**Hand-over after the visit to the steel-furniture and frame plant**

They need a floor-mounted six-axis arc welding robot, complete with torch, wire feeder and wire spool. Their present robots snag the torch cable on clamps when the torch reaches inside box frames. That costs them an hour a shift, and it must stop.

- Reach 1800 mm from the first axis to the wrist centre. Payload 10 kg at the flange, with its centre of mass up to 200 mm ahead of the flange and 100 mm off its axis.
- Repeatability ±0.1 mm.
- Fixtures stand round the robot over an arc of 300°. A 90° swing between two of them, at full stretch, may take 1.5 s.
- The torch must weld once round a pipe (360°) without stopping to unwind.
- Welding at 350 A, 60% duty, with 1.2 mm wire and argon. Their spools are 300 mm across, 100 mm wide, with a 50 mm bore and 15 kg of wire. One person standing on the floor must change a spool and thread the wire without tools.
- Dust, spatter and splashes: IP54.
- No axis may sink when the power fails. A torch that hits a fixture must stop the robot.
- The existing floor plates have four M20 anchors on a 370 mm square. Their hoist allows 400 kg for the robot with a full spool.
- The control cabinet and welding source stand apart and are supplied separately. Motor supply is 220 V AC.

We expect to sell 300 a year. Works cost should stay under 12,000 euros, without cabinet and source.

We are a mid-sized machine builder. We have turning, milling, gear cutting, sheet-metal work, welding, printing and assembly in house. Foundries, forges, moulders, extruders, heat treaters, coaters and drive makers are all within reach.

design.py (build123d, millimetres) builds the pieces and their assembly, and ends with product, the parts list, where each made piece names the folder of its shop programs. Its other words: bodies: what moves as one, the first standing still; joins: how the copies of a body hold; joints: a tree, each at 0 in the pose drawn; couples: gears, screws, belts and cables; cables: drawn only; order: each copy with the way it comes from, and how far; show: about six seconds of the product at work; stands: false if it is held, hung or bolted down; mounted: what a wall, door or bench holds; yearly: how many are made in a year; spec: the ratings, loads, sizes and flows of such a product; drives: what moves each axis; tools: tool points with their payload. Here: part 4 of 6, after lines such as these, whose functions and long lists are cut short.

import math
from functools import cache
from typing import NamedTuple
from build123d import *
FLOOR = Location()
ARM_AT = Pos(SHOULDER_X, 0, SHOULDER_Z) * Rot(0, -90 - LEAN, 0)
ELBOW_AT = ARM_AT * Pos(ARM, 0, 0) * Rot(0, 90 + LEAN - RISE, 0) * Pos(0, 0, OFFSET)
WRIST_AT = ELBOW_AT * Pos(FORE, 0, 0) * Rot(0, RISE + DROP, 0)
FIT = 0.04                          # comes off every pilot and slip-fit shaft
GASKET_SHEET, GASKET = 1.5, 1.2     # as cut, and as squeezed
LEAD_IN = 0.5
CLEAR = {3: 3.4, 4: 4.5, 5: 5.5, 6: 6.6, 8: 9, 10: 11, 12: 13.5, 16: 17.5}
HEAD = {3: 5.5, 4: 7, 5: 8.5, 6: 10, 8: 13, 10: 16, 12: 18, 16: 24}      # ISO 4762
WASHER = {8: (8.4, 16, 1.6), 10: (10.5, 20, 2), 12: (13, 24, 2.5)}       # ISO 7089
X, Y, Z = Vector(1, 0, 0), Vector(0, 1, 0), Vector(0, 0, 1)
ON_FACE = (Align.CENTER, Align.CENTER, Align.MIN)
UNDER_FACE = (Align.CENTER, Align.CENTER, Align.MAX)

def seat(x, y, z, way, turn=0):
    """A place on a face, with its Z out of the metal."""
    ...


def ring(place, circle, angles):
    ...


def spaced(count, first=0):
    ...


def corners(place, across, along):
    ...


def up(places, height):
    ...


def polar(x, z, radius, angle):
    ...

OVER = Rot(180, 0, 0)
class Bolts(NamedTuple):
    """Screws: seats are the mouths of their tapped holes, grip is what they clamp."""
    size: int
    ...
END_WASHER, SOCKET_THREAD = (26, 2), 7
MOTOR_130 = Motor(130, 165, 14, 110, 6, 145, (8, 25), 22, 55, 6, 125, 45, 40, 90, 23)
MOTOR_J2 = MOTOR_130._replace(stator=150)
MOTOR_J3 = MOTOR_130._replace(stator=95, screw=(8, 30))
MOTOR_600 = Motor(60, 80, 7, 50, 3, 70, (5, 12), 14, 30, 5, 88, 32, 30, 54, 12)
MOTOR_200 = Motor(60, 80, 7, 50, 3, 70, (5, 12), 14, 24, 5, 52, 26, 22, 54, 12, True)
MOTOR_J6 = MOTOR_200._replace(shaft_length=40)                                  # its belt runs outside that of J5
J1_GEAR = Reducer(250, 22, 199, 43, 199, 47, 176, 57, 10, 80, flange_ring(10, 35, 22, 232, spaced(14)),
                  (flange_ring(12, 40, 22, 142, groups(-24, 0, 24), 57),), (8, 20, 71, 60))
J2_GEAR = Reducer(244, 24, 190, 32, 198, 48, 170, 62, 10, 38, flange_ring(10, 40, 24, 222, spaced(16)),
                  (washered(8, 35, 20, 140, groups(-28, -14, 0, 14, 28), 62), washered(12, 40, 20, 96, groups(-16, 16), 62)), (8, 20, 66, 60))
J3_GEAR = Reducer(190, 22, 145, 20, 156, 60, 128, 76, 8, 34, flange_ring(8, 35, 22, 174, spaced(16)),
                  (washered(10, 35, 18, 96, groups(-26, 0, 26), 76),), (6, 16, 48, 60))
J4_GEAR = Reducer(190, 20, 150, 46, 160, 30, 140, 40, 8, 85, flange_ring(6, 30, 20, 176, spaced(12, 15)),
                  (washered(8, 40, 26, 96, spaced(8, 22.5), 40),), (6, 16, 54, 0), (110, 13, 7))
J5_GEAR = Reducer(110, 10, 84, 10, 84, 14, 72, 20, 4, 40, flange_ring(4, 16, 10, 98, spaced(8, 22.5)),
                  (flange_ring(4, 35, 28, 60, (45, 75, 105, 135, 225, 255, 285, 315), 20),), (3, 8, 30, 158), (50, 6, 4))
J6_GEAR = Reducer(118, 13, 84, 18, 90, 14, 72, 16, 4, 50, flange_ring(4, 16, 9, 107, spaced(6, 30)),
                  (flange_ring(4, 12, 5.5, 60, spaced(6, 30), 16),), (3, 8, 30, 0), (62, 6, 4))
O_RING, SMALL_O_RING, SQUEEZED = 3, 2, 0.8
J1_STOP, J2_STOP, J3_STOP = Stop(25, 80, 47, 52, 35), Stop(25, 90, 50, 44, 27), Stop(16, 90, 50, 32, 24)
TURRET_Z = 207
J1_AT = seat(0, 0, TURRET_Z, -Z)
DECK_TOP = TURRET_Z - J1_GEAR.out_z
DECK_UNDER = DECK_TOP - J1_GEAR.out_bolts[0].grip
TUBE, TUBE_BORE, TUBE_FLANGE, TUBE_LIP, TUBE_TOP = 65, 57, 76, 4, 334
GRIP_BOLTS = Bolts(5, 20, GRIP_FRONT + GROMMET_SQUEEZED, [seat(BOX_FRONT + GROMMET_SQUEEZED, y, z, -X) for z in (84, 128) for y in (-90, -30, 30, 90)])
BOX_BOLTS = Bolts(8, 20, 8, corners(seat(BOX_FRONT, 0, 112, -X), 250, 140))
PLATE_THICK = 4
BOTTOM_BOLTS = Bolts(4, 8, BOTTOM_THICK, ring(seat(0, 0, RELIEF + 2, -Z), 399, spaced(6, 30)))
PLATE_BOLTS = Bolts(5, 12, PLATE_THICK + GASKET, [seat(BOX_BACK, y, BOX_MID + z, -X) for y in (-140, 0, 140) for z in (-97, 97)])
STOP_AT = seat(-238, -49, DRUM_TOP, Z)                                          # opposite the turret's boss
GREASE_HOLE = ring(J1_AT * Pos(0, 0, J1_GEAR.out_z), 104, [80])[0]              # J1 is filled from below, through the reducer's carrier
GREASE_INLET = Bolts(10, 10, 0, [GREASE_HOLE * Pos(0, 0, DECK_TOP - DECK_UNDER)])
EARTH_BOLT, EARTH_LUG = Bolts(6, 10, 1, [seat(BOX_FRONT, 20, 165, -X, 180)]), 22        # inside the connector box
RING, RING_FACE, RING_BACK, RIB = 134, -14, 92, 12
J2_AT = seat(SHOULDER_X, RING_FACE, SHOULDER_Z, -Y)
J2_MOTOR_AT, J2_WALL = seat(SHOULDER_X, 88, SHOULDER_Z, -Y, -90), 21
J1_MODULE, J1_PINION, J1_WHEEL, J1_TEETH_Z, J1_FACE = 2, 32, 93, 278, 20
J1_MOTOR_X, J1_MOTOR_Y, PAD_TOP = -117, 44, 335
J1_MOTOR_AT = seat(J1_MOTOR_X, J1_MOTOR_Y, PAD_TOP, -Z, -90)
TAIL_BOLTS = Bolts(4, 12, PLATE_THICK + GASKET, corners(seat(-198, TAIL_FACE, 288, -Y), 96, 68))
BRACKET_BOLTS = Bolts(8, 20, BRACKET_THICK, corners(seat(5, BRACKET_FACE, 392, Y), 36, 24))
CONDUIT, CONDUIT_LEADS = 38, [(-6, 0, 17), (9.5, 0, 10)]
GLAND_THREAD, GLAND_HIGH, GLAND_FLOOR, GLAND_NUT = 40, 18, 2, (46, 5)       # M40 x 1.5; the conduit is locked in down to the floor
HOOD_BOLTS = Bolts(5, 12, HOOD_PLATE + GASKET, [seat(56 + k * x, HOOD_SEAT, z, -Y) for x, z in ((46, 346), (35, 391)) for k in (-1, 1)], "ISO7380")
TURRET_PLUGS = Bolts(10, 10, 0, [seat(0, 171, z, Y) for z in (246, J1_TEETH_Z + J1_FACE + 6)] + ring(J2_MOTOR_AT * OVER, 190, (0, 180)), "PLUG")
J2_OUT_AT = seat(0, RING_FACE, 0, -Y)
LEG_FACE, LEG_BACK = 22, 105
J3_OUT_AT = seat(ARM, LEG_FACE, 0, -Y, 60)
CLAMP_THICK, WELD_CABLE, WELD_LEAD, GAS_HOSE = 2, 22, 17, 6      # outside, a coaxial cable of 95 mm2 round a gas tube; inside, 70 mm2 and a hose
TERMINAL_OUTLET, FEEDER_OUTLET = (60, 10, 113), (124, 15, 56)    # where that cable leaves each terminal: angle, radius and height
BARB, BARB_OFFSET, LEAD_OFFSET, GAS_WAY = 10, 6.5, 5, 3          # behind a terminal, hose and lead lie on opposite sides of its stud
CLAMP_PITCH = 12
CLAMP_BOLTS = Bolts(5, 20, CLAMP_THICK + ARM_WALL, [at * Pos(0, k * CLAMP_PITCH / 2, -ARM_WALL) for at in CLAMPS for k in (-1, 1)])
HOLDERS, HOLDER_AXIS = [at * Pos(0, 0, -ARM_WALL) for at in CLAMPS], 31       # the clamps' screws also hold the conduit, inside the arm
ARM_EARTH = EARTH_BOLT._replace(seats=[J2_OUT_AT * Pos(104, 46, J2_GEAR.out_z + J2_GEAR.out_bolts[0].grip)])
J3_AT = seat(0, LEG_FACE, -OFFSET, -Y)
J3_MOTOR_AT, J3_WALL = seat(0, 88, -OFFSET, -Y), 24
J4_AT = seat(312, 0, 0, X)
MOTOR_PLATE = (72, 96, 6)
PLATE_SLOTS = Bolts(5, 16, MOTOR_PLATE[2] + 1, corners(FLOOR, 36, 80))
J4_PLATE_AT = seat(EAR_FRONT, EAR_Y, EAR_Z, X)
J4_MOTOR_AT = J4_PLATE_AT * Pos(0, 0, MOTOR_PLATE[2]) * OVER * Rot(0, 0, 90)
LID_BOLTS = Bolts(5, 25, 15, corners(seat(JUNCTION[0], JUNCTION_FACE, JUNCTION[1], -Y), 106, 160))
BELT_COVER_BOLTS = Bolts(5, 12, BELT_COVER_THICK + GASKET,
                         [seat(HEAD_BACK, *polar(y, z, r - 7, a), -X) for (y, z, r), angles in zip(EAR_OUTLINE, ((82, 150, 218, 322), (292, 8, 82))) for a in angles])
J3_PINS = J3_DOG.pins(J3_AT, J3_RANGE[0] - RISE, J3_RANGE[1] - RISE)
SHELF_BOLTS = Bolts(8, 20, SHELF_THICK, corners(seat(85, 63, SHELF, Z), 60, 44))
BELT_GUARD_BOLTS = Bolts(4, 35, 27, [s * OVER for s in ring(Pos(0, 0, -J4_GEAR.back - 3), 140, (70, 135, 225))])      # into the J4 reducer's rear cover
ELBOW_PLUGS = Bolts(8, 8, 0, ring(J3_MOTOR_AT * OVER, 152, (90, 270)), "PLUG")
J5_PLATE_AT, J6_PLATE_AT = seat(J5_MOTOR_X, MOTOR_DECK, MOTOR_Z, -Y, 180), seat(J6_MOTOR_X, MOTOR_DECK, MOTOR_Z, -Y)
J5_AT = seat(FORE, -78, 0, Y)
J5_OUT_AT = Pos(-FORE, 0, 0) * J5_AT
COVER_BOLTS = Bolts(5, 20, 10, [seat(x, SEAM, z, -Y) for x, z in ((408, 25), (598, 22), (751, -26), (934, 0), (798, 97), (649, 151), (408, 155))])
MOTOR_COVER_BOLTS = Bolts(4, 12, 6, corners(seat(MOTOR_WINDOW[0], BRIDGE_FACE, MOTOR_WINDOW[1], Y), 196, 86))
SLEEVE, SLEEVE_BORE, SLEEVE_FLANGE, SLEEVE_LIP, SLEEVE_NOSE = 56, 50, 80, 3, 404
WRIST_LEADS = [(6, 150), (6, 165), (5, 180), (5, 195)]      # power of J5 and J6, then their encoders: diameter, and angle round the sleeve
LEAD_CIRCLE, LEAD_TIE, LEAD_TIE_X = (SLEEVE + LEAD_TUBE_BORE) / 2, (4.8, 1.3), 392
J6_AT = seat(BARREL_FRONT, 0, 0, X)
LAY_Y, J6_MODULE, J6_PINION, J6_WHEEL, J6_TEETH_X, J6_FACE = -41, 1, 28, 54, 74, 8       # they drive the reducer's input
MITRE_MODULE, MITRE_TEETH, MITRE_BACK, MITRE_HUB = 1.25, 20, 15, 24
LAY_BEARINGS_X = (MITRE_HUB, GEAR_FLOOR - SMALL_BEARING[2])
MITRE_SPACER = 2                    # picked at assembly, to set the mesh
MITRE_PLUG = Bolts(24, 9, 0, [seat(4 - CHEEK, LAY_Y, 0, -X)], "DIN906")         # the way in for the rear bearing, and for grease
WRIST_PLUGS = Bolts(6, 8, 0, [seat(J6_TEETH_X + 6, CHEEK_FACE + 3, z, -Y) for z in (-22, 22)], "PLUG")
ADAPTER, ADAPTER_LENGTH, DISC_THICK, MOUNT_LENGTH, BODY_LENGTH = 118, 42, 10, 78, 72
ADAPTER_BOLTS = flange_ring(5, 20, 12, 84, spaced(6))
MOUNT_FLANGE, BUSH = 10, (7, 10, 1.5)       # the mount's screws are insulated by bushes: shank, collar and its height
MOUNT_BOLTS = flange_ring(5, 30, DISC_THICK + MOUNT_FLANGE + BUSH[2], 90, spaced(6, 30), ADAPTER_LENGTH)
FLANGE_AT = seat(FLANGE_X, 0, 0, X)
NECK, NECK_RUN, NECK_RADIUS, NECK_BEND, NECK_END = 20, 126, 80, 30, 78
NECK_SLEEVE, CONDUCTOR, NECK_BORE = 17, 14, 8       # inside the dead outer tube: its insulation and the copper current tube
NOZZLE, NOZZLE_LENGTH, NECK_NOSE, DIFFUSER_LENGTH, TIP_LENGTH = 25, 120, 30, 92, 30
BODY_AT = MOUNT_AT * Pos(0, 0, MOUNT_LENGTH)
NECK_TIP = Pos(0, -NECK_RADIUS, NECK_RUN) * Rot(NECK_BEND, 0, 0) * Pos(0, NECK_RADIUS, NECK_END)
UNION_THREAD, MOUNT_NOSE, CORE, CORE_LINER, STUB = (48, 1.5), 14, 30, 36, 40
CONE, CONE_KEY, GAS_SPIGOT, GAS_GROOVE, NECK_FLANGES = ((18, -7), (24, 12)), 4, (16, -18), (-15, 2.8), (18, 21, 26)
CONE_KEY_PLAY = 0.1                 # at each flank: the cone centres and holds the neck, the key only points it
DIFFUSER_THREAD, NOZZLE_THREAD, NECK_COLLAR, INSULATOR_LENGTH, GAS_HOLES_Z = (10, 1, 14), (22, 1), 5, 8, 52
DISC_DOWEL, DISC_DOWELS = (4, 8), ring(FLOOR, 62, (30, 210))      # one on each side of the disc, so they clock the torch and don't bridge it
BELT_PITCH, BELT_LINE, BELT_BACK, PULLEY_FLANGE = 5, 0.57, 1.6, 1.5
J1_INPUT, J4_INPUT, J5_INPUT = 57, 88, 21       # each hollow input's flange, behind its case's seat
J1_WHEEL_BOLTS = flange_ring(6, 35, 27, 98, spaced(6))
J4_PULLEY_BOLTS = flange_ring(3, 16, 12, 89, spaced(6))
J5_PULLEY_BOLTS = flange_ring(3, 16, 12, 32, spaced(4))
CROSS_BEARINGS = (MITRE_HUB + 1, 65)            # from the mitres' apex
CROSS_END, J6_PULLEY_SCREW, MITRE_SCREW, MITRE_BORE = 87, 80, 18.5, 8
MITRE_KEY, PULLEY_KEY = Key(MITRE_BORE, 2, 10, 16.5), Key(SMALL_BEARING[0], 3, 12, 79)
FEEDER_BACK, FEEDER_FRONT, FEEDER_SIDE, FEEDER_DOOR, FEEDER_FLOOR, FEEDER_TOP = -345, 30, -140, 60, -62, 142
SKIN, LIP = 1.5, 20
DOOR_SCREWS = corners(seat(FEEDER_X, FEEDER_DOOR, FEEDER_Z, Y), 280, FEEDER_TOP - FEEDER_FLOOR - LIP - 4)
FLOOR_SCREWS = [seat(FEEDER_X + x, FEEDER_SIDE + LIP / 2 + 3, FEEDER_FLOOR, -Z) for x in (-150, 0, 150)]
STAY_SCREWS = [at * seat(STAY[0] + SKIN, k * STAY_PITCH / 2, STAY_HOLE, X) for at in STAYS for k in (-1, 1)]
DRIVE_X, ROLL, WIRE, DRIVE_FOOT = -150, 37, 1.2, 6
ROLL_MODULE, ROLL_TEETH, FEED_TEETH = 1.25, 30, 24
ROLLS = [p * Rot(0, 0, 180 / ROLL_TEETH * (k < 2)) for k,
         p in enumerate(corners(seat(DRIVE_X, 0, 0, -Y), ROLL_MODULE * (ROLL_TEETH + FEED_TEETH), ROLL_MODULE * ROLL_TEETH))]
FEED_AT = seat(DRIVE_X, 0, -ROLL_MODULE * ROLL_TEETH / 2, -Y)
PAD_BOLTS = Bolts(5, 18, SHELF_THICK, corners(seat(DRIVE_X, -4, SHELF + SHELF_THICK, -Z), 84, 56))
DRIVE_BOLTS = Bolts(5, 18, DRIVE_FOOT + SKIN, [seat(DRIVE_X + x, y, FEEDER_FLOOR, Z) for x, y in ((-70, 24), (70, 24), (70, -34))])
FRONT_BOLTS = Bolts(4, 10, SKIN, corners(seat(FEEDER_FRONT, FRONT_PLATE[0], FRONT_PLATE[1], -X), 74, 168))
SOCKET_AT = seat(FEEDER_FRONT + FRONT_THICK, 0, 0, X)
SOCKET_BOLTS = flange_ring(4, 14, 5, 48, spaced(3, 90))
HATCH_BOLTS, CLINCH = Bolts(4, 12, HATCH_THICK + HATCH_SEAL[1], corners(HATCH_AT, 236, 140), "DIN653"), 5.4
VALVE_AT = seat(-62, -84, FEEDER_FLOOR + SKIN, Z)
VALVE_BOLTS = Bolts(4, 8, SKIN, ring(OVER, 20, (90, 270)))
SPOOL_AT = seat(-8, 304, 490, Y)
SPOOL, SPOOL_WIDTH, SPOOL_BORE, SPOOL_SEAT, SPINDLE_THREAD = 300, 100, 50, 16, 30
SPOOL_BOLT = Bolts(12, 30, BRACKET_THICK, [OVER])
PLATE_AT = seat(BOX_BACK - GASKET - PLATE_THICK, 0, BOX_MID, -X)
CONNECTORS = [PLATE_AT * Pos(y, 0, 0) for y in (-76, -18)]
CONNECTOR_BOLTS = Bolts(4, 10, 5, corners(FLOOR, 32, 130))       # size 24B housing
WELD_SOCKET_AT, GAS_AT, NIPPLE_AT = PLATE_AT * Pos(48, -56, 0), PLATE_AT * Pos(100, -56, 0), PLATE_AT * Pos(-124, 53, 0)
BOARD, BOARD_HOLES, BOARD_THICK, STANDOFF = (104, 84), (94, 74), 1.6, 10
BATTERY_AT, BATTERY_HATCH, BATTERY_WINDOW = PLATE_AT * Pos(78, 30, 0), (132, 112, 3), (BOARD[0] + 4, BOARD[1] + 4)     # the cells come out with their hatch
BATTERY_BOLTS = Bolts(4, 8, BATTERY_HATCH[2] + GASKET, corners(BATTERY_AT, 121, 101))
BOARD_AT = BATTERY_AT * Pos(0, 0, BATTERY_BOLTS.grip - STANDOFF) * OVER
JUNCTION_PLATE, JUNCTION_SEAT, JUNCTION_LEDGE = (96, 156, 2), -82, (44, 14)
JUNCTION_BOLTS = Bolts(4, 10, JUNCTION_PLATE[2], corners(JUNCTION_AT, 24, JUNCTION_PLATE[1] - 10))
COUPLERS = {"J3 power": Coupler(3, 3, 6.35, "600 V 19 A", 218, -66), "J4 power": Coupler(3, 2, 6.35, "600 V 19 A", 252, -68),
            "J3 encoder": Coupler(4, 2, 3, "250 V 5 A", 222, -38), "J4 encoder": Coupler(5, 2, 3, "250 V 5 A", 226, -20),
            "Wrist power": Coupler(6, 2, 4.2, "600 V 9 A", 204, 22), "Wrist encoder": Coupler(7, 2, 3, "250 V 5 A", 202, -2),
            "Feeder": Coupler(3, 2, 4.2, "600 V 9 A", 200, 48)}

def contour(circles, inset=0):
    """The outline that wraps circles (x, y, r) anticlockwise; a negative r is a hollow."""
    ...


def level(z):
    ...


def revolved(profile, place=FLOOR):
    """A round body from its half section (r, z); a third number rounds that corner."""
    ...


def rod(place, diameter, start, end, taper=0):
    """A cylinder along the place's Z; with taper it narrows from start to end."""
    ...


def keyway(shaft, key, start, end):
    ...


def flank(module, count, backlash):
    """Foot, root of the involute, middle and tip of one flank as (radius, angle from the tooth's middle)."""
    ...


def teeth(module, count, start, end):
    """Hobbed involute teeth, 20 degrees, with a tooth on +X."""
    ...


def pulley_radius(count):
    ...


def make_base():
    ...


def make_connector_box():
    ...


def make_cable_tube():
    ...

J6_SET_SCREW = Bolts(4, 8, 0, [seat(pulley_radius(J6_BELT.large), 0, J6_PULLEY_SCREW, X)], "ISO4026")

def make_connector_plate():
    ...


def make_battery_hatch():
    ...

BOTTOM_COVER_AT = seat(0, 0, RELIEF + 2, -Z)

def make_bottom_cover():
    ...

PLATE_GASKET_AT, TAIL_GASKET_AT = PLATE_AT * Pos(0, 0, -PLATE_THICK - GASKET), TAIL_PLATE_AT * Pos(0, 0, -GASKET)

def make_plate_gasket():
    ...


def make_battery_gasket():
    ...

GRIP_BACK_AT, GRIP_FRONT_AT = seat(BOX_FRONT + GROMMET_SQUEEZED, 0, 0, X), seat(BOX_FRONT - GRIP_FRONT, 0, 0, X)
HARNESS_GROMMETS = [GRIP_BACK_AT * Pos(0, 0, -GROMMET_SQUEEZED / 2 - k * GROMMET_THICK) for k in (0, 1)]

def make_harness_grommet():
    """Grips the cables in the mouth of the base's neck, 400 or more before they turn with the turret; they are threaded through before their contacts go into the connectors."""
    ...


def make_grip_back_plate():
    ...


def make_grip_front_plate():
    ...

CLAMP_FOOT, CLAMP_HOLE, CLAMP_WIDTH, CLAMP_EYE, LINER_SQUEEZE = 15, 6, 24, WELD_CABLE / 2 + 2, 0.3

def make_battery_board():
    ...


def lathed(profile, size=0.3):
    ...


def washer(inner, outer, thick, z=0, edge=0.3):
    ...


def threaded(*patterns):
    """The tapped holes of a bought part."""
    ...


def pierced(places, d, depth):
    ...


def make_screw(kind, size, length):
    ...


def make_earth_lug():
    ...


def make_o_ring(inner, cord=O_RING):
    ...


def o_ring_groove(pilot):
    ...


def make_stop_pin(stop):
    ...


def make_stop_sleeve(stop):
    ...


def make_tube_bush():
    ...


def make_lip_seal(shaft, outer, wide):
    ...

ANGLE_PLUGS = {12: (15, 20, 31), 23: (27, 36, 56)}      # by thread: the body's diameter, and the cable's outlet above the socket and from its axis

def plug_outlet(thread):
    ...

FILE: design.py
def make_plug(thread):
    """An angled plug with its screw ring."""
    d, high, long = ANGLE_PLUGS[thread]
    with BuildPart() as plug:
        add(lathed([(thread / 2, 0), (d / 2 + 1, 0), (d / 2 + 1, 10), (d / 2, 10), (d / 2, high + d / 2, 2),
                    (0, high + d / 2), (0, SOCKET_THREAD + 0.5), (thread / 2, SOCKET_THREAD + 0.5)]))
        add(rod(plug_outlet(thread), d - 2, -long, 0))
    return plug.part


def races(gear):
    """Outer and inner radius of the main bearings, the radius of the parting beside them, and where each lies."""
    outer, wide = min(gear.pilot, gear.nose) / 2 - 0.7 * gear.race, gear.race + 2
    places = [gear.nose_z - 3 - wide] + ([3 - gear.back] if gear.race * gear.flange > 1000 and gear.out_z > 50 else [])
    return outer, outer - gear.race, outer - gear.race / 2, wide, places


def make_reducer_case(gear, *patterns):
    outer, _, parting, wide, places = races(gear)
    pilot = (gear.pilot - FIT) / 2
    with BuildPart() as case:
        add(lathed([(parting, -gear.back), (pilot, -gear.back, 1), (pilot, 0), (gear.flange / 2, 0), (gear.flange / 2, gear.thick),
                    (gear.nose / 2, gear.thick), (gear.nose / 2, gear.nose_z), (parting, gear.nose_z)], LEAD_IN))
        for z in places:
            add(rod(FLOOR, 2 * outer, z, z + wide), mode=Mode.SUBTRACT)
        pierced(gear.case_bolts.heads, CLEAR[gear.case_bolts.size], gear.thick)
        if gear.case_bolts.grip < gear.thick:
            pierced(up(gear.case_bolts.seats, gear.thick), HEAD[gear.case_bolts.size] + 1, gear.thick - gear.case_bolts.grip)
        if gear.inlet:          # the rear cover, which holds the input's bearing and seal
            race, rear = gear.inlet[0], gear.inlet[1] + gear.inlet[2]
            add(washer(race, gear.pilot - 2, 3, -gear.back - 3, 0))
            add(washer(race, race + 8, rear - 1, -gear.back - rear))
        else:
            o_ring_groove(gear.pilot)
        threaded(*patterns)
    return case.part


def make_main_bearings(gear):
    outer, inner, _, wide, _ = races(gear)
    return washer(2 * inner, 2 * outer, wide)


def inlet_places(gear):
    """The input bearings of a strain wave unit: in the rear cover, and in the output's hub."""
    wide = gear.inlet[1]
    return [Pos(0, 0, -gear.back - wide), Pos(0, 0, races(gear)[4][0] - 2.5 - wide)]


def make_input_bearing(gear):
    return washer(gear.core + 0.06, *gear.inlet[:2])


def make_input_seal(gear):
    """Its lip faces the grease."""
    race, wide, seal = gear.inlet
    return Pos(0, 0, -gear.back - wide - LEAD_IN) * OVER * make_lip_seal(gear.core, race, seal - LEAD_IN)


def wheel_room(gear):
    """Between a cycloidal reducer's two carrier discs: from, to, and the posts' circle and diameter."""
    _, inner, _, wide, places = races(gear)
    return places[1] + wide + 2, places[0] - 2, inner + gear.core / 2, 0.55 * (inner - gear.core / 2)


def make_reducer_output(gear, hole, recess=None, grease=()):
    _, inner, parting, wide, places = races(gear)
    out, web = (gear.out - FIT) / 2, places[0] - 2
    with BuildPart() as output:
        add(lathed([(0, web), (parting - 0.3, web), (parting - 0.3, gear.nose_z + 0.5), (out, gear.nose_z + 0.5, 0),
                    (out, gear.out_z), (0, gear.out_z)] if out > parting else
                   [(0, web), (parting - 0.3, web), (parting - 0.3, gear.nose_z, 0), (out, gear.nose_z), (out, gear.out_z), (0, gear.out_z)], LEAD_IN))
        if len(places) > 1:     # rear carrier disc and its three posts
            low, high, circle, post = wheel_room(gear)
            add(rod(FLOOR, 2 * parting - 0.6, -gear.back, low))
            add([rod(p, post, low, high) for p in ring(FLOOR, circle, spaced(3, 60))])
            add(rod(FLOOR, gear.core + 0.1, -gear.back, high), mode=Mode.SUBTRACT)
        else:                   # flexspline, and the hub for the input's front bearing
            race, front = gear.inlet[0], inlet_places(gear)[1].position.Z
            add(washer(2 * parting - 3, 2 * parting - 0.6, web + gear.back - 1, 1 - gear.back, 0))
            add(washer(race, race + 6, web - front, front, 0))
        for z in places:
            add(washer(2 * inner - 0.06, gear.flange, wide + 0.1, z - 0.05, 0), mode=Mode.SUBTRACT)
        for d, depth in ([(hole, gear.out_z - web)] if hole else []) + list(recess or ()):
            pierced([Pos(0, 0, gear.out_z)], d, depth)
        for place in grease:
            pierced([place], 6, gear.out_z - web)
        threaded(*gear.out_bolts)
        pierced([gear.dowel_seat], gear.dowel[0], gear.dowel[1] / 2 + LEAD_IN)
        add(rod(gear.dowel_seat, gear.dowel[0] + 0.6, 0, -0.5, 1), mode=Mode.SUBTRACT)
    return output.part


def make_cycloid_wheel(gear):
    low, high, circle, post = wheel_room(gear)
    radius = races(gear)[2] - 0.3
    with BuildPart() as wheel:
        with BuildSketch():
            Circle(radius)
            with PolarLocations(radius + 1, 39):
                Circle(radius / 20, mode=Mode.SUBTRACT)
            with PolarLocations(circle / 2, 3, 60):
                Circle(post / 2, mode=Mode.SUBTRACT)
            Circle(gear.core / 2 + 0.05, mode=Mode.SUBTRACT)
        extrude(amount=(high - low) / 2 - 1)
    return wheel.part


def wheel_places(gear):
    low, high, _, _ = wheel_room(gear)
    return [Pos(0, 0, low), Pos(0, 0, (low + high) / 2 + 1)]


def make_keyed_input(gear, motor, motor_z):
    """A cycloidal reducer's input shaft, bored for the motor whose flange lies motor_z behind the case's seat."""
    low, high, _, _ = wheel_room(gear)
    mouth, floor, middle, r = motor.shoulder + 1 - motor_z, motor.shaft_length + 1 - motor_z, (low + high) / 2, gear.core / 2
    with BuildPart() as shaft:
        add(lathed([(motor.shaft / 2, mouth, 1), (r, mouth), (r, middle - 0.9), (r + 3, middle - 0.9), (r + 3, middle + 0.9), (r, middle + 0.9),
                    (r, high - 0.1), (0, high - 0.1), (0, floor), (motor.shaft / 2, floor)]))
        with Locations((0, 0, mouth)):
            Box(motor.shaft / 2 + motor.key / 2 - 0.2, motor.key, floor - mouth, align=(Align.MIN, Align.CENTER, Align.MIN), mode=Mode.SUBTRACT)
    return shaft.part


def make_hollow_input(gear, hole, flange_z, flange, spigot, bolts=None):
    """A hollow input shaft with the flange and spigot for its wheel; in a strain-wave reducer it carries the wave generator."""
    _, _, parting, _, places = races(gear)
    r, front = gear.core / 2, places[0] - 2.5
    if gear.inlet:
        cam, start, end = parting - 1.55, 1 - gear.back, 1 - gear.back + 1.25 * gear.race
    else:
        middle = sum(wheel_room(gear)[:2]) / 2
        cam, start, end = r + 3, middle - 0.9, middle + 0.9
    hub = min(bolts.depth + 2 - flange_z, -gear.back - 0.5) if flange > gear.core else None
    with BuildPart() as shaft:
        add(lathed([(hole / 2, -flange_z - spigot[1]), (spigot[0] / 2, -flange_z - spigot[1]), (spigot[0] / 2, -flange_z), (flange / 2, -flange_z),
                    *([(flange / 2, hub), (r, hub)] if hub else []), (r, start), (cam, start), (cam, end), (r, end), (r, front), (hole / 2, front)]))
        if bolts:
            threaded(bolts.at(Pos(0, 0, -flange_z) * OVER))
    return shaft.part


def make_mitre_gear():
    """Its apex is the origin, its hub lies toward +Z, and its keyway and set screw on +X."""
    distance = MITRE_MODULE * MITRE_TEETH / math.sqrt(2)
    points = flank(MITRE_MODULE, MITRE_TEETH * math.sqrt(2), 0.06)
    points = [points[0], points[1], ((points[1][0] + points[2][0]) / 2, points[1][1] - (points[1][1] - points[2][1]) * 0.3), points[2], points[3]]

    def heel(radius, angle):        # a point of the spur tooth on the back cone
        return Vector(*polar(0, 0, radius / math.sqrt(2), angle * math.sqrt(2)), (2 * distance - radius) / math.sqrt(2))

    outline = [heel(r, -a) for r, a in points] + [heel(r, a) for r, a in points[::-1]]
    outline = [Vector(p.X, p.Y, 2 * distance / math.sqrt(2) - p.X) for p in (outline[0] - Vector(0.4, 0, -0.4), *outline[1:-1], outline[-1] - Vector(0.4, 0, -0.4))]
    tooth = Solid.make_loft([Wire.make_polygon([p * k for p in outline]) for k in (1, 0.72)], ruled=True)
    r, z = tuple(heel(points[0][0], 0))[::2]
    with BuildPart() as gear:
        add(revolved([(MITRE_BORE / 2, 0.71 * z), (0.71 * r, 0.71 * z), (1.005 * r, 1.005 * z), (r - 1, MITRE_BACK), (8, MITRE_BACK),
                      (8, MITRE_HUB - MITRE_SPACER), (MITRE_BORE / 2, MITRE_HUB - MITRE_SPACER)]))
        add([Rot(0, 0, a) * tooth for a in spaced(MITRE_TEETH)])
        keyway(MITRE_BORE, MITRE_KEY.size, 0, MITRE_HUB)
        pierced([seat(8, 0, MITRE_SCREW, X)], 3, 5)
    return gear.part


def make_belt(belt):
    centre = (belt.motor_at.inverse() * Pos(belt.centre)).position
    wheels = [(0, 0, pulley_radius(belt.small)), (centre.X, centre.Y, pulley_radius(belt.large))]
    with BuildPart() as band:       # its teeth lie in the grooves
        with BuildSketch(level(belt.plane)):
            add(contour(wheels, -BELT_BACK))
            add(contour(wheels), mode=Mode.SUBTRACT)
        extrude(amount=belt.width)
    return band.part


def make_grommet(port):
    """Its flange lies on the wall."""
    r, back, high = port.hole / 2 + 0.4, -port.wall - 3 * port.bead, 3
    bead = [(r - 1, back), (r + 1.2, -port.wall - 0.5), (r + 1.2, -port.wall), (r, -port.wall)] if port.bead else [(r, back, 1)]
    with BuildPart() as grommet:
        add(lathed([(0, back), *bead, (r, 0), (r + 3, 0), (r + 3, high, 1), (0, high)]))
        for x, y, d in port.leads:
            pierced([Pos(x, y, high)], d, high - back)
    return grommet.part


def gland_thread(port):
    return port.wall + GLAND_NUT[1] + 1


def make_gland(port):
    """A conduit fitting: its clip locks in a corrugation, and its insert grips the leads; both are inside it"""
    crest, back, rim = GLAND_THREAD / 2, -gland_thread(port), CONDUIT / 2 + 5
    with BuildPart() as gland:
        add(lathed([(0, back), (crest, back, 1), (crest, 0), (rim + 2, 0), (rim + 2, 4), (rim, 4), (rim, GLAND_HIGH, 1.5),
                    (CONDUIT / 2, GLAND_HIGH, 1), (CONDUIT / 2, GLAND_FLOOR), (0, GLAND_FLOOR)]))
        for x, y, d in port.leads:
            pierced([Pos(x, y, GLAND_FLOOR)], d, GLAND_FLOOR - back)
    return gland.part


HOLDER_BOLTS = CLAMP_BOLTS._replace(seats=[Pos(0, k * CLAMP_PITCH / 2, 0) for k in (-1, 1)])


def make_conduit_holder():
    with BuildPart() as holder:
        with BuildSketch(Plane.XZ):
            with Locations((0, -HOLDER_AXIS)):
                Circle(CONDUIT / 2 + 5)
                Rectangle(CLAMP_WIDTH, HOLDER_AXIS, align=(Align.CENTER, Align.MIN))
                Circle(CONDUIT / 2, mode=Mode.SUBTRACT)
        extrude(amount=CLAMP_WIDTH / 2, both=True)
        threaded(HOLDER_BOLTS)
    return holder.part


def make_lead_tie():
    wide, thick = LEAD_TIE
    bundle = [(0, 0, SLEEVE / 2 - 0.1), *((*polar(0, 0, LEAD_CIRCLE / 2, angle), WRIST_LEADS[0][0] / 2) for _, angle in WRIST_LEADS)]
    with BuildPart() as tie:
        with BuildSketch():
            add(contour(bundle, -thick))
            add(contour(bundle), mode=Mode.SUBTRACT)
        extrude(amount=wide)
        with Locations((SLEEVE / 2 + 1, 0, 0)):
            Box(5, 7, wide, align=(Align.MIN, Align.CENTER, Align.MIN))
    return tie.part


def make_fitting(thread, outside, hole=0):
    """A panel fitting: its thread goes down from z = 0, outside is the half section above the panel."""
    return lathed([(hole / 2, -18), (thread / 2, -18), (thread / 2, 0), *outside, (hole / 2, outside[-1][1])], LEAD_IN)


def barb(outlet):
    """The end of a terminal's hose barb, with its Z along the hose."""
    return Rot(0, 0, outlet[0]) * Pos(-BARB_OFFSET, 0, -18 - BARB) * OVER


def spigot(outlet):
    """Where the coaxial cable leaves a terminal, with its Z along the cable."""
    return Rot(0, 0, outlet[0]) * seat(outlet[1], 0, outlet[2], X)


def make_terminal(outside, outlet):
    """It passes current and gas through a panel: the stud is drilled from its barb to the coaxial cable's gas tube."""
    with BuildPart() as terminal:
        add(make_fitting(20, outside))
        add(rod(barb(outlet), GAS_HOSE - 1, -BARB - 1, 0))
        pierced([barb(outlet)], GAS_WAY, BARB + 18 + outlet[2] + GAS_WAY)
        pierced([spigot(outlet)], GAS_WAY + 1, outlet[1] + BARB_OFFSET + GAS_WAY / 2)
    return terminal.part


def make_welding_terminal():
    return make_terminal([(26, 0), (26, 8), (15, 8), (15, 26), (20, 26), (20, 44), (12, 44), (12, 58), (22, 58),
                          (22, 72), (10, 72), (10, 128), (27, 128), (27, 142), (16, 148)], TERMINAL_OUTLET)


def make_feeder_terminal():
    return make_terminal([(17, 0), (17, 22), (13, 22), (13, 40), (15, 40), (15, 72)], FEEDER_OUTLET)


def make_hose_boot():
    return make_fitting(12, [(14, 0), (14, 50), (12, 50), (7.5, 190)], 3)


POWER_MODULES, SIGNAL_MODULES = [(3, 1, 4)] * 4 + [(6, 2, 1.6)] * 2, [(6, 2, 1.6)] * 6      # each module's rows of contacts and their diameter


def make_connector(modules):
    with BuildPart() as connector:
        with BuildSketch():
            RectangleRounded(43, 140, 4)
        extrude(amount=CONNECTOR_BOLTS.grip)
        with BuildSketch():
            RectangleRounded(42, 118, 5)
        extrude(amount=28)
        with BuildSketch(level(28)):
            RectangleRounded(35, 110, 3)
        extrude(amount=-16, mode=Mode.SUBTRACT)
        Box(33, 104, 18, align=UNDER_FACE)
        for k, (across_count, along_count, d) in enumerate(modules):
            with Locations((0, 15 * (k - 2.5), 12)), GridLocations(28 / across_count, 5, across_count, along_count):
                Cylinder(d / 2, 10, align=ON_FACE)
        pierced(CONNECTOR_BOLTS.heads, CLEAR[4], CONNECTOR_BOLTS.grip)
    return connector.part


def keyed(length, width, height):
    """A plug's nose; one cut corner lets it go in one way only."""
    with BuildPart() as nose:
        Box(length, width, height, align=UNDER_FACE)
        chamfer(nose.edges().filter_by(Axis.Z).sort_by_distance((length, width, 0))[0], 2)
    return nose.part


COUPLER_FLANGE, COUPLER_NOSE = 1.5, 9


def make_coupler_socket(coupler):
    """Its flange lies on the plate's face, and two barbs catch behind the plate."""
    long, wide = coupler.body
    with BuildPart() as socket:
        Box(long, wide, coupler.length, align=UNDER_FACE)
        Box(long + 3, wide + 3, COUPLER_FLANGE, align=ON_FACE)
        with Locations((0, 0, -JUNCTION_PLATE[2] - 0.1)):
            Box(long + 1.6, wide / 2, 3, align=UNDER_FACE)
        chamfer(socket.edges().filter_by(Axis.Y).filter_by(lambda e: abs(abs(e.center().X) - long / 2 - 0.8) < 0.01).group_by(Axis.Z)[0], 0.7)
        add(Pos(0, 0, COUPLER_FLANGE) * keyed(*coupler.nose, COUPLER_NOSE), mode=Mode.SUBTRACT)
    return socket.part


def make_coupler_plug(coupler):
    with BuildPart() as plug:
        with Locations((0, 0, COUPLER_FLANGE)):
            Box(*coupler.nose, coupler.length - COUPLER_FLANGE, align=ON_FACE)
        add(Pos(0, 0, COUPLER_FLANGE) * keyed(*coupler.nose, COUPLER_NOSE))
        with Locations((0, coupler.nose[1] / 2, COUPLER_FLANGE)):       # the latch
            Box(5, 5, 8, align=ON_FACE)
    return plug.part


def make_collision_mount():
    """The dead housing, with the thread for the torch's union nut."""
    nose, pilot = UNION_THREAD[0] / 2, 20 - FIT
    with BuildPart() as mount:
        add(revolved([(CORE_LINER / 2, 1 - DISC_THICK), (pilot - LEAD_IN, 1 - DISC_THICK), (pilot, 2 - DISC_THICK), (pilot, 0), (56, 0), (56, 12), (53, 44, 8), (36, 56),
                      (35, MOUNT_LENGTH, 3), (nose, MOUNT_LENGTH), (nose, MOUNT_LENGTH + MOUNT_NOSE - 1), (nose - 1, MOUNT_LENGTH + MOUNT_NOSE),
                      (CORE_LINER / 2, MOUNT_LENGTH + MOUNT_NOSE)]))
        with BuildSketch(level(MOUNT_FLANGE)):
            with PolarLocations(53, 6, 30):
                SlotOverall(29, 13)
        extrude(amount=MOUNT_LENGTH, mode=Mode.SUBTRACT)
        add(rod(Rot(0, 0, 60) * seat(30, 0, MOUNT_LENGTH - 9, X), 11, 0, 14))       # cap of the switch
        pierced(up(MOUNT_BOLTS.seats, MOUNT_FLANGE - ADAPTER_LENGTH), BUSH[0] + 0.1, MOUNT_FLANGE)
        pierced([DISC_DOWELS[1] * OVER], DISC_DOWEL[0], DISC_DOWEL[1] / 2 + 1)
    return mount.part


def make_mount_liner():
    return washer(CORE, CORE_LINER, STUB + MOUNT_LENGTH + MOUNT_NOSE, -STUB - MOUNT_LENGTH)


def cone_key(play=0):
    """With play it is the key's slot, which has three times as much over the key and under its end."""
    return Pos(0, -CONE_KEY / 2 - play, CONE[1][1] - 6 - 3 * play) * Solid.make_box(CORE / 2 - 1 + 3 * play, CONE_KEY + 2 * play, 9)


def make_mount_core():
    """The live copper core: the torch cable ends on its stub, and the neck's cone seats in it."""
    (small, low), (large, high) = CONE
    back, spigot, floor = -STUB - MOUNT_LENGTH, GAS_SPIGOT[0] / 2, GAS_SPIGOT[1] - 1
    with BuildPart() as core:
        add(revolved([(NECK_BORE / 2, back), (CORE / 2, back), (CORE / 2, high), (large / 2, high), (small / 2, low), (spigot, low - 2), (spigot, floor), (NECK_BORE / 2, floor)]))
        add(cone_key(CONE_KEY_PLAY), mode=Mode.SUBTRACT)
    return core.part


def neck_tube(outer, inner, start):
    """One of the neck's three tubes, from start to the end of the nozzle's thread."""
    with BuildPart() as tube:
        with BuildLine(Plane.YZ) as path:
            run = Line((0, start), (0, NECK_RUN))
            bend = JernArc(run @ 1, run % 1, NECK_RADIUS, NECK_BEND)
            Line(bend @ 1, bend @ 1 + (bend % 1) * (NECK_END + NECK_NOSE))
        with BuildSketch(level(start)):
            Circle(outer / 2)
            Circle(inner / 2, mode=Mode.SUBTRACT)
        sweep(path=path.wire())
    return tube.part


def make_swan_neck():
    """The dead outer tube; the nozzle hangs on its own metal thread and is cooled through it."""
    _, start, end = NECK_FLANGES
    inside, crest = NECK_SLEEVE / 2 + 0.5, NOZZLE_THREAD[0] / 2
    with BuildPart() as neck:
        add(neck_tube(NECK, NECK_SLEEVE + 0.1, start))
        add(washer(2 * inside, 40, end - start, start, 0))
        add(revolved([(inside, 0), (13, 0), (14, 1), (14, NECK_COLLAR), (crest, NECK_COLLAR), (crest, NECK_NOSE - 2), (inside, NECK_NOSE - 1)], NECK_TIP))
    return neck.part


def make_neck_sleeve():
    start, end, _ = NECK_FLANGES
    with BuildPart() as sleeve:
        add(neck_tube(NECK_SLEEVE, CONDUCTOR + 0.1, start))
        add(washer(CONDUCTOR + 1, 40, end - start, start, 0))
    return sleeve.part


def make_neck_conductor():
    (small, low), (large, high) = CONE
    nose, end, (groove, wide) = GAS_SPIGOT[0] / 2 - FIT, GAS_SPIGOT[1], GAS_GROOVE
    floor = GAS_SPIGOT[0] / 2 - SQUEEZED * SMALL_O_RING
    with BuildPart() as conductor:
        add(revolved([(NECK_BORE / 2, end), (nose - 1, end), (nose, end + 1), (nose, groove), (floor, groove), (floor, groove + wide), (nose, groove + wide),
                      (nose, low), (small / 2, low), (large / 2, high), (large / 2, NECK_FLANGES[0]), (NECK_BORE / 2, NECK_FLANGES[0])]))
        add(cone_key() - rod(FLOOR, CONDUCTOR, 0, NECK_FLANGES[0]))
        add(neck_tube(CONDUCTOR, NECK_BORE, NECK_FLANGES[0]))
        pierced([NECK_TIP * Pos(0, 0, NECK_NOSE)], DIFFUSER_THREAD[0], DIFFUSER_THREAD[2] + 2)
    return conductor.part


def make_torch_body():
    """The fluted union nut; it bears on the outer tube's flange, and stays clear of the mount's face."""
    crest, hole, shoulder = UNION_THREAD[0] / 2, NECK / 2 + 0.1, NECK_FLANGES[2]
    with BuildPart() as nut:
        add(lathed([(crest, 1), (31, 1, 1), (31, 12), (22, BODY_LENGTH - 16), (19, BODY_LENGTH - 16), (19, BODY_LENGTH, 1.5), (hole, BODY_LENGTH),
                    (hole, shoulder), (21, shoulder), (21, MOUNT_NOSE + 2), (crest, MOUNT_NOSE + 2)], LEAD_IN))
        add([rod(Rot(0, 0, a) * Pos(36.4, 0, 20) * Rot(0, -10, 0), 16, 0, BODY_LENGTH - 34) for a in spaced(6)], mode=Mode.SUBTRACT)
    return nut.part


def make_gas_diffuser():
    """Its shoulder seats on the current tube and carries the current; its collar keeps the ceramic ring on."""
    crest, end, collar = DIFFUSER_THREAD[0] / 2, NECK_NOSE - DIFFUSER_THREAD[2], NECK_NOSE + INSULATOR_LENGTH + 0.1
    shank, tip = CONDUCTOR / 2 - 0.2, DIFFUSER_LENGTH
    with BuildPart() as diffuser:
        add(lathed([(3, end), (crest, end), (crest, NECK_NOSE), (shank, NECK_NOSE), (shank, collar), (8, collar), (8, collar + 8), (6.5, collar + 10),
                    (6.5, tip - 8), (5, tip), (3, tip), (3, tip - 10), (2.5, tip - 10), (2.5, GAS_HOLES_Z + 5), (3, GAS_HOLES_Z + 4)]))
        pierced([Rot(0, 0, a) * seat(7, 0, GAS_HOLES_Z, X) for a in spaced(4)], 2, 5)
        with Locations((0, 0, collar + 6)), PolarLocations(9, 2):      # spanner flats
            Box(4, 16, 10, mode=Mode.SUBTRACT)
    return diffuser.part


def make_gas_nozzle():
    crest, depth = NOZZLE_THREAD[0] / 2, NECK_NOSE - NECK_COLLAR
    return lathed([(crest, 0, 0), (NOZZLE / 2, 0), (NOZZLE / 2, NOZZLE_LENGTH), (10.5, NOZZLE_LENGTH), (10.5, depth, 0), (crest, depth)])


def make_contact_tip():
    return lathed([(0.7, -8), (3, -8), (3, 0), (4, 0), (4, TIP_LENGTH - 6), (2.5, TIP_LENGTH), (0.7, TIP_LENGTH)])


def make_wire_drive():
    floor = FEEDER_FLOOR + SKIN
    with BuildPart() as drive:
        with Locations((DRIVE_X, -4, floor)):
            Box(160, 80, DRIVE_FOOT, align=ON_FACE)
        with Locations((DRIVE_X, -16, floor)):
            Box(200, 12, 120, align=ON_FACE)
        with Locations((DRIVE_X, -52, -8)):
            Box(84, 62, 84)     # worm gearbox
        add(rod(seat(DRIVE_X, -96, -8, -X), 64, -10, 160))      # motor
        with Locations(*((DRIVE_X + x, -1, 0) for x in (-88, 88))):     # wire guides
            Box(24, 20, 14)
        with Locations((DRIVE_X, 0, 0)):
            Box(22, 8, 8)
        with Locations((DRIVE_X, -6, 3)):
            Box(22, 10, 6)
        for way in (-1, 1):     # pressure levers and their tension knobs
            with Locations((DRIVE_X + way * 48, -1, 46)):
                Box(84, 20, 10)
            add(revolved([(0, 0), (4, 0), (4, 62), (10, 62), (10, 96, 3), (0, 96)], Pos(DRIVE_X + way * 84, 0, 5)))
        pierced([seat(DRIVE_X + 101, 0, 0, X)], 2, 202)
        pierced([p * Pos(0, 0, 30) for p in ROLLS + [FEED_AT]], 10.06, 22)
        pierced(DRIVE_BOLTS.heads, CLEAR[5], DRIVE_FOOT)
        add([rod(p, 14, 18, 20) for p in ROLLS + [FEED_AT]], mode=Mode.SUBTRACT)
    return drive.part


def make_feed_gear(count, roll=0):
    """A gear of the wire drive on its shaft, with the grooved roll in front of it."""
    r, tip = roll / 2, ROLL_MODULE * (count + 2) / 2
    front = [(0, -5), (r, -5), (r, -0.6), (r - 0.35, 0), (r, 0.6), (r, 4.5), (8, 4.5), (8, 5)] if roll else [(0, 5)]
    with BuildPart() as gear:
        add(revolved(front + [(tip, 5), (tip, 9.5), (8, 9.5), (8, 9.95), (5, 9.95), (5, 18.05), (6.9, 18.05), (6.9, 19.95), (0, 19.95)]))
        teeth(ROLL_MODULE, count, 5, 9.5)
    return gear.part


def make_torch_socket():
    tail = DRIVE_X + 100 - SOCKET_AT.position.X
    return lathed([(1, tail), (8, tail), (8, 0), (16.5, 0), (16.5, 40), (1, 40)])


def make_socket_flange():
    """Insulates the socket from its screws and from the hand."""
    with BuildPart() as flange:
        add(lathed([(16.5, 0), (29, 0), (29, SOCKET_BOLTS.grip), (19.5, SOCKET_BOLTS.grip), (19.5, 27), (16.5, 27)]))
        pierced(SOCKET_BOLTS.heads, CLEAR[4], SOCKET_BOLTS.grip)
    return flange.part


TORCH_PLUG = [(21, 28), (21, 52), (17, 58), (16, 84)]
TORCH_CABLE, PLUG_BOOT, BOOT_STRETCH = 30, 2, 1.06


def make_torch_plug():
    return lathed([(16.5, 28), *TORCH_PLUG, (1, 84), (1, 40), (16.5, 40)])


def make_plug_boot():
    """Clear silicone, stretched over the live plug and the cable's jacket; its mouth overlaps the socket's insulating collar. The bore has its free size."""
    inside = [(TORCH_PLUG[0][0], 18), *TORCH_PLUG[1:], (TORCH_CABLE / 2, 86), (TORCH_CABLE / 2, 100)]
    return lathed([(r + PLUG_BOOT, z) for r, z in inside] + [(r / BOOT_STRETCH, z) for r, z in inside[::-1]], 0)


def make_gas_valve():
    with BuildPart() as valve:
        Box(26, 34, 22, align=ON_FACE)
        with Locations((0, 0, 22)):
            Cylinder(13, 34, align=ON_FACE)
        with Locations((0, 0, 14)):
            Cylinder(4, 50, rotation=(0, 90, 0))
        threaded(VALVE_BOLTS)
    return valve.part

def make_spool():
    r, wire = SPOOL / 2, SPOOL / 2 - 12
    with BuildPart() as spool:
        add(lathed([(SPOOL_BORE / 2, 0), (r, 0), (r, 6), (wire, 6), (wire, SPOOL_WIDTH - 6), (r, SPOOL_WIDTH - 6), (r, SPOOL_WIDTH), (SPOOL_BORE / 2, SPOOL_WIDTH)], 1))
        add(washer(SPOOL_BORE + 10, 200, SPOOL_WIDTH - 12, 6, 0), mode=Mode.SUBTRACT)
        for z in (0, SPOOL_WIDTH - 3):      # ribbed cheeks
            with BuildSketch(level(z)):
                Circle(r - 6)
                Circle(50, mode=Mode.SUBTRACT)
                with PolarLocations(0, 6):
                    Rectangle(SPOOL, 4, mode=Mode.SUBTRACT)
                with PolarLocations(0, 3, 30):
                    Rectangle(SPOOL, 4, mode=Mode.SUBTRACT)
            extrude(amount=3, mode=Mode.SUBTRACT)
    return spool.part


# ---------------------------------------------------------------- where things stand
J1_MESH = math.degrees(math.atan2(J1_MOTOR_Y, J1_MOTOR_X))
J1_WHEEL_AT = seat(0, 0, TURRET_Z + J1_INPUT, Z, J1_MESH)
J1_ROTOR_AT = J1_MOTOR_AT * Rot(0, 0, 90 - J1_MESH - 180 / J1_PINION)
J1_INPUT_AT = J1_WHEEL_AT * OVER * Pos(0, 0, J1_INPUT)
J2_OUT, J3_OUT, J5_OUT = ARM_AT * J2_OUT_AT, ARM_AT * J3_OUT_AT, WRIST_AT * J5_OUT_AT
J3_CASE, J4_CASE, J5_CASE = ELBOW_AT * J3_AT, ELBOW_AT * J4_AT, ELBOW_AT * J5_AT
J3_MOTOR, J4_MOTOR, J5_MOTOR, J6_MOTOR = (ELBOW_AT * at for at in (J3_MOTOR_AT, J4_MOTOR_AT, J5_PLATE_AT, J6_PLATE_AT))
J4_PULLEY_AT, J5_PULLEY_AT = J4_CASE * Pos(0, 0, -J4_INPUT) * OVER, J5_CASE * Pos(0, 0, -J5_INPUT) * OVER
PLATES = [ELBOW_AT * at for at in (J4_PLATE_AT, J5_PLATE_AT, J6_PLATE_AT)]
CROSS_AT = WRIST_AT * seat(0, LAY_Y, 0, -Y, 180 / MITRE_TEETH)
LAY_AT = WRIST_AT * seat(0, LAY_Y, 0, X, 180)
SPINDLE_AT = WRIST_AT * seat(0, 0, 0, X)
TOOL_AT, TORCH_AT, J6_CASE = WRIST_AT * FLANGE_AT, WRIST_AT * BODY_AT, WRIST_AT * J6_AT
TIP_AT = TORCH_AT * NECK_TIP
SMALL_BEARINGS = [CROSS_AT * Pos(0, 0, z) for z in CROSS_BEARINGS] + [LAY_AT * Pos(0, 0, z) for z in LAY_BEARINGS_X]
MOTORS = [(J1_MOTOR_AT, MOTOR_130), (J2_MOTOR_AT, MOTOR_J2), (J3_MOTOR, MOTOR_J3), (J4_MOTOR, MOTOR_600), (J5_MOTOR, MOTOR_200), (J6_MOTOR, MOTOR_J6)]
PLUG_TURNS = (0, 90, 0, 45, 0, 0), (0, 180, 0, 30, 0, 0)      # which way each power and each encoder plug faces
POWER_SOCKETS, ENCODER_SOCKETS = ([at * motor.sockets[k] * Rot(0, 0, turned) for (at, motor), turned in zip(MOTORS, PLUG_TURNS[k])] for k in (0, 1))
END_BOLTS = [motor.end_bolt.at(at).seats[0] for at, motor in [(J1_ROTOR_AT, MOTOR_130), *MOTORS[3:]]]
ELBOW_PINS, COUPLER_AT = [ELBOW_AT * pin for pin in J3_PINS], {name: ELBOW_AT * coupler.at for name, coupler in COUPLERS.items()}
DISC_AT = TOOL_AT * Pos(0, 0, ADAPTER_LENGTH)
STAND_OFFS = corners(BOARD_AT, *BOARD_HOLES)
J2_MOTOR_Z, J3_MOTOR_Z = J2_MOTOR_AT.position.Y - RING_FACE, J3_MOTOR_AT.position.Y - LEG_FACE


def joined(*patterns):
    return patterns[0]._replace(seats=[s for bolts in patterns for s in bolts.seats])


def dowel_at(at, gear):
    return at * gear.dowel_seat * OVER


# Cap screws are class 12.9. Screws go in with medium threadlocker; the box's seat, the J1 output face and the flanges of J5 and J6 get flange sealant.
# The feeder case's seams, its corner reliefs and the edge of its front plate get silicone.
SCREWS = {      # name: its pattern, and the body that carries it
    "J1 wheel screw": (J1_WHEEL_BOLTS.at(J1_WHEEL_AT), "J1 input"),
    "J1 case screw": (J1_GEAR.case_bolts.at(J1_AT), "turret"),
    "J1 output screw": (J1_GEAR.out_bolts[0].at(J1_AT), "base"),
    "J1 motor screw": (MOTOR_130.bolts.at(J1_MOTOR_AT), "turret"),
    "J2 case screw": (J2_GEAR.case_bolts.at(J2_AT), "turret"),
    "J2 motor screw": (MOTOR_J2.bolts.at(J2_MOTOR_AT), "turret"),
    "J2 outer screw": (J2_GEAR.out_bolts[0].at(J2_OUT), "lower arm"),
    "J2 inner screw": (J2_GEAR.out_bolts[1].at(J2_OUT), "lower arm"),
    "Turret grease plug": (TURRET_PLUGS, "turret"),
    "J3 case screw": (J3_GEAR.case_bolts.at(J3_CASE), "elbow"),
    "J3 motor screw": (MOTOR_J3.bolts.at(J3_MOTOR), "elbow"),
    "J3 output screw": (J3_GEAR.out_bolts[0].at(J3_OUT), "lower arm"),
    "Elbow grease plug": (ELBOW_PLUGS.at(ELBOW_AT), "elbow"),
    "J4 case screw": (J4_GEAR.case_bolts.at(J4_CASE), "elbow"),
    "J4 output screw": (J4_GEAR.out_bolts[0].at(J4_CASE), "forearm"),
    "J4 pulley screw": (J4_PULLEY_BOLTS.at(J4_PULLEY_AT), "J4 input"),
    "J4 motor screw": (MOTOR_600.bolts.at(J4_MOTOR), "elbow"),
    "J4 plate screw": (PLATE_SLOTS.at(PLATES[0]), "elbow"),
    "Belt cover screw": (BELT_COVER_BOLTS.at(ELBOW_AT), "elbow"),
    "Belt guard screw": (BELT_GUARD_BOLTS.at(J4_CASE), "elbow"),
    "Terminal screw": (JUNCTION_BOLTS.at(ELBOW_AT), "elbow"),
    "Lid screw": (LID_BOLTS.at(ELBOW_AT), "elbow"),
    "J5 case screw": (J5_GEAR.case_bolts.at(J5_CASE), "forearm"),
    "J5 output screw": (J5_GEAR.out_bolts[0].at(J5_OUT), "wrist"),
    "J5 pulley screw": (J5_PULLEY_BOLTS.at(J5_PULLEY_AT), "J5 input"),
    "J5 motor screw": (MOTOR_200.bolts.at(J5_MOTOR), "forearm"),
    "J6 motor screw": (MOTOR_J6.bolts.at(J6_MOTOR), "forearm"),
    "Wrist plate screw": (joined(*(PLATE_SLOTS.at(at) for at in PLATES[1:])), "forearm"),
    "Cover screw": (COVER_BOLTS.at(ELBOW_AT), "forearm"),
    "Motor cover screw": (MOTOR_COVER_BOLTS.at(ELBOW_AT), "forearm"),
    "Pulley set screw": (J6_SET_SCREW._replace(grip=J6_SET_SCREW.length, seats=[CROSS_AT * PULLEY_KEY.top(J6_PULLEY_SCREW)]), "cross shaft"),
    "Mitre set screw": (Bolts(3, 4, 4, [at * MITRE_KEY.top(MITRE_SCREW) for at in (CROSS_AT, LAY_AT)], "ISO4026"), None),
    "Shaft end screw": (MOTOR_130.end_bolt._replace(seats=END_BOLTS), None),
    "Cap screw": (J6_GEAR.case_bolts.at(J6_CASE), "wrist"),
    "J6 output screw": (J6_GEAR.out_bolts[0].at(J6_CASE), "flange"),
    "Mitre plug": (MITRE_PLUG.at(WRIST_AT), "wrist"),
    "Wrist grease plug": (WRIST_PLUGS.at(WRIST_AT), "wrist"),
    "Adapter screw": (ADAPTER_BOLTS.at(TOOL_AT), "flange"),
    "Mount screw": (MOUNT_BOLTS.at(TOOL_AT), "flange"),
    "Shelf screw": (SHELF_BOLTS.at(ELBOW_AT), "elbow"),
    "Insulator screw": (PAD_BOLTS.at(ELBOW_AT), "elbow"),
    "Drive screw": (DRIVE_BOLTS.at(ELBOW_AT), "elbow"),
    "Valve screw": (VALVE_BOLTS.at(ELBOW_AT * VALVE_AT), "elbow"),
    "Front plate screw": (FRONT_BOLTS.at(ELBOW_AT), "elbow"),
    "Socket screw": (SOCKET_BOLTS.at(ELBOW_AT * SOCKET_AT), "elbow"),
    "Door screw": (Bolts(3.5, 9.5, 0, [ELBOW_AT * s for s in DOOR_SCREWS], "TAPPING"), "elbow"),
    "Stay screw": (Bolts(3.5, 9.5, 0, [ELBOW_AT * s for s in STAY_SCREWS], "TAPPING"), "elbow"),
    "Hatch screw": (HATCH_BOLTS.at(ELBOW_AT), "elbow"),
    "Floor screw": (Bolts(3.5, 9.5, 0, [ELBOW_AT * s for s in FLOOR_SCREWS], "TAPPING"), "elbow"),
    "Clamp screw": (CLAMP_BOLTS.at(ARM_AT), "lower arm"),
    "Hood screw": (HOOD_BOLTS, "turret"),
    "Tail plate screw": (TAIL_BOLTS, "turret"),
    "Bracket screw": (BRACKET_BOLTS, "turret"),
    "Spindle screw": (SPOOL_BOLT.at(SPOOL_AT), "turret"),
    "Earth screw": (EARTH_BOLT, "base"),
    "Arm earth screw": (ARM_EARTH.at(ARM_AT), "lower arm"),
    "Bottom cover screw": (BOTTOM_BOLTS, "base"),
    "Grip screw": (GRIP_BOLTS, "base"),
    "Battery hatch screw": (BATTERY_BOLTS, "base"),
    "Box screw": (BOX_BOLTS, "base"),
    "Connector screw": (joined(*(CONNECTOR_BOLTS.at(at) for at in CONNECTORS)), "base"),
    "Board screw": (Bolts(3, 6, BOARD_THICK, STAND_OFFS), "base"),
    "Connector plate screw": (PLATE_BOLTS, "base"),
}
PLATE_WASHERS = [s * Pos(0, 0, MOTOR_PLATE[2]) for at in PLATES for s in PLATE_SLOTS.at(at).seats]


def placed(shape, *places):
    return [place * shape for place in places]


def screws(name):
    bolts = SCREWS[name][0]
    return placed(make_screw(bolts.kind, bolts.size, bolts.length), *bolts.heads)


WASHERED = ("J2 outer", "J2 inner", "J3 output", "J4 output")


def washers(name):
    bolts = SCREWS[name + " screw"][0]
    return placed(washer(*WASHER[bolts.size], 0, 0), *bolts.faces)


if __name__ == "__main__":
    assembly = Compound(children=[
        FLOOR * make_base(),  # Base-1
        BOTTOM_COVER_AT * make_bottom_cover(),  # Bottom cover-1
        FLOOR * make_connector_box(),  # Connector box-1
        PLATE_AT * Pos(0, 0, -PLATE_THICK) * make_connector_plate(),  # Connector plate-1
        CONNECTORS[0] * make_connector(POWER_MODULES),  # Harness connector-1
        CONNECTORS[1] * make_connector(SIGNAL_MODULES),  # Signal connector-1
        *placed(make_fitting(20, [(17, 0), (17, 6), (14, 6), (14, 24)]), WELD_SOCKET_AT),  # Welding socket
        *placed(make_fitting(12, [(9, 0), (9, 6), (6, 6), (6, 22)], 5), GAS_AT),  # Gas coupling
        NIPPLE_AT * make_fitting(12, [(9, 0), (9, 6), (2.5, 6), (2.5, 10), (3.25, 11), (3.25, 13), (2, 14)], 2),  # Grease nipple-1
        GREASE_INLET.seats[0] * lathed([(2, -GREASE_INLET.length), (5, -GREASE_INLET.length), (5, 0), (7.5, 0), (7.5, 6), (6, 6), (6, 16), (2, 16)]),  # Grease union-1
        *placed(washer(3, 4.2, STANDOFF, 0, 0), *up(STAND_OFFS, -STANDOFF)),  # Stand-off
        BOARD_AT * make_battery_board(),  # Battery board-1
        BATTERY_AT * make_battery_gasket(),  # Battery gasket-1
        BATTERY_AT * Pos(0, 0, GASKET) * make_battery_hatch(),  # Battery hatch-1
        STOP_AT * make_stop_pin(J1_STOP),  # J1 stop pin-1
        STOP_AT * make_stop_sleeve(J1_STOP),  # Buffer-1
        *placed(make_earth_lug(), EARTH_BOLT.seats[0], ARM_AT * ARM_EARTH.seats[0]),  # Earth lug
        PLATE_GASKET_AT * make_plate_gasket(),  # Plate gasket-1
        Pos(0, 0, DECK_TOP) * make_cable_tube(),  # Cable tube-1
        Pos(0, 0, DECK_TOP + TUBE_LIP + SQUEEZED * SMALL_O_RING / 2) * make_o_ring(TUBE, SMALL_O_RING),  # Tube O-ring-1
        *placed(make_tube_bush(), Pos(0, 0, TUBE_TOP), Pos(0, 0, DECK_UNDER) * OVER),  # Tube bush
        *placed(make_harness_grommet(), *HARNESS_GROMMETS),  # Harness grommet
        GRIP_BACK_AT * make_grip_back_plate(),  # Grip back plate-1
        GRIP_FRONT_AT * make_grip_front_plate(),  # Grip front plate-1
        J1_AT * make_reducer_case(J1_GEAR),  # J1 reducer case-1
        J1_AT * make_reducer_output(J1_GEAR, TUBE + 1, [(TUBE_FLANGE, TUBE_LIP + 0.1), (TUBE + 5.6, TUBE_LIP + SQUEEZED * SMALL_O_RING)],
                                    [J1_AT.inverse() * GREASE_HOLE]),  # J1 reducer output-1
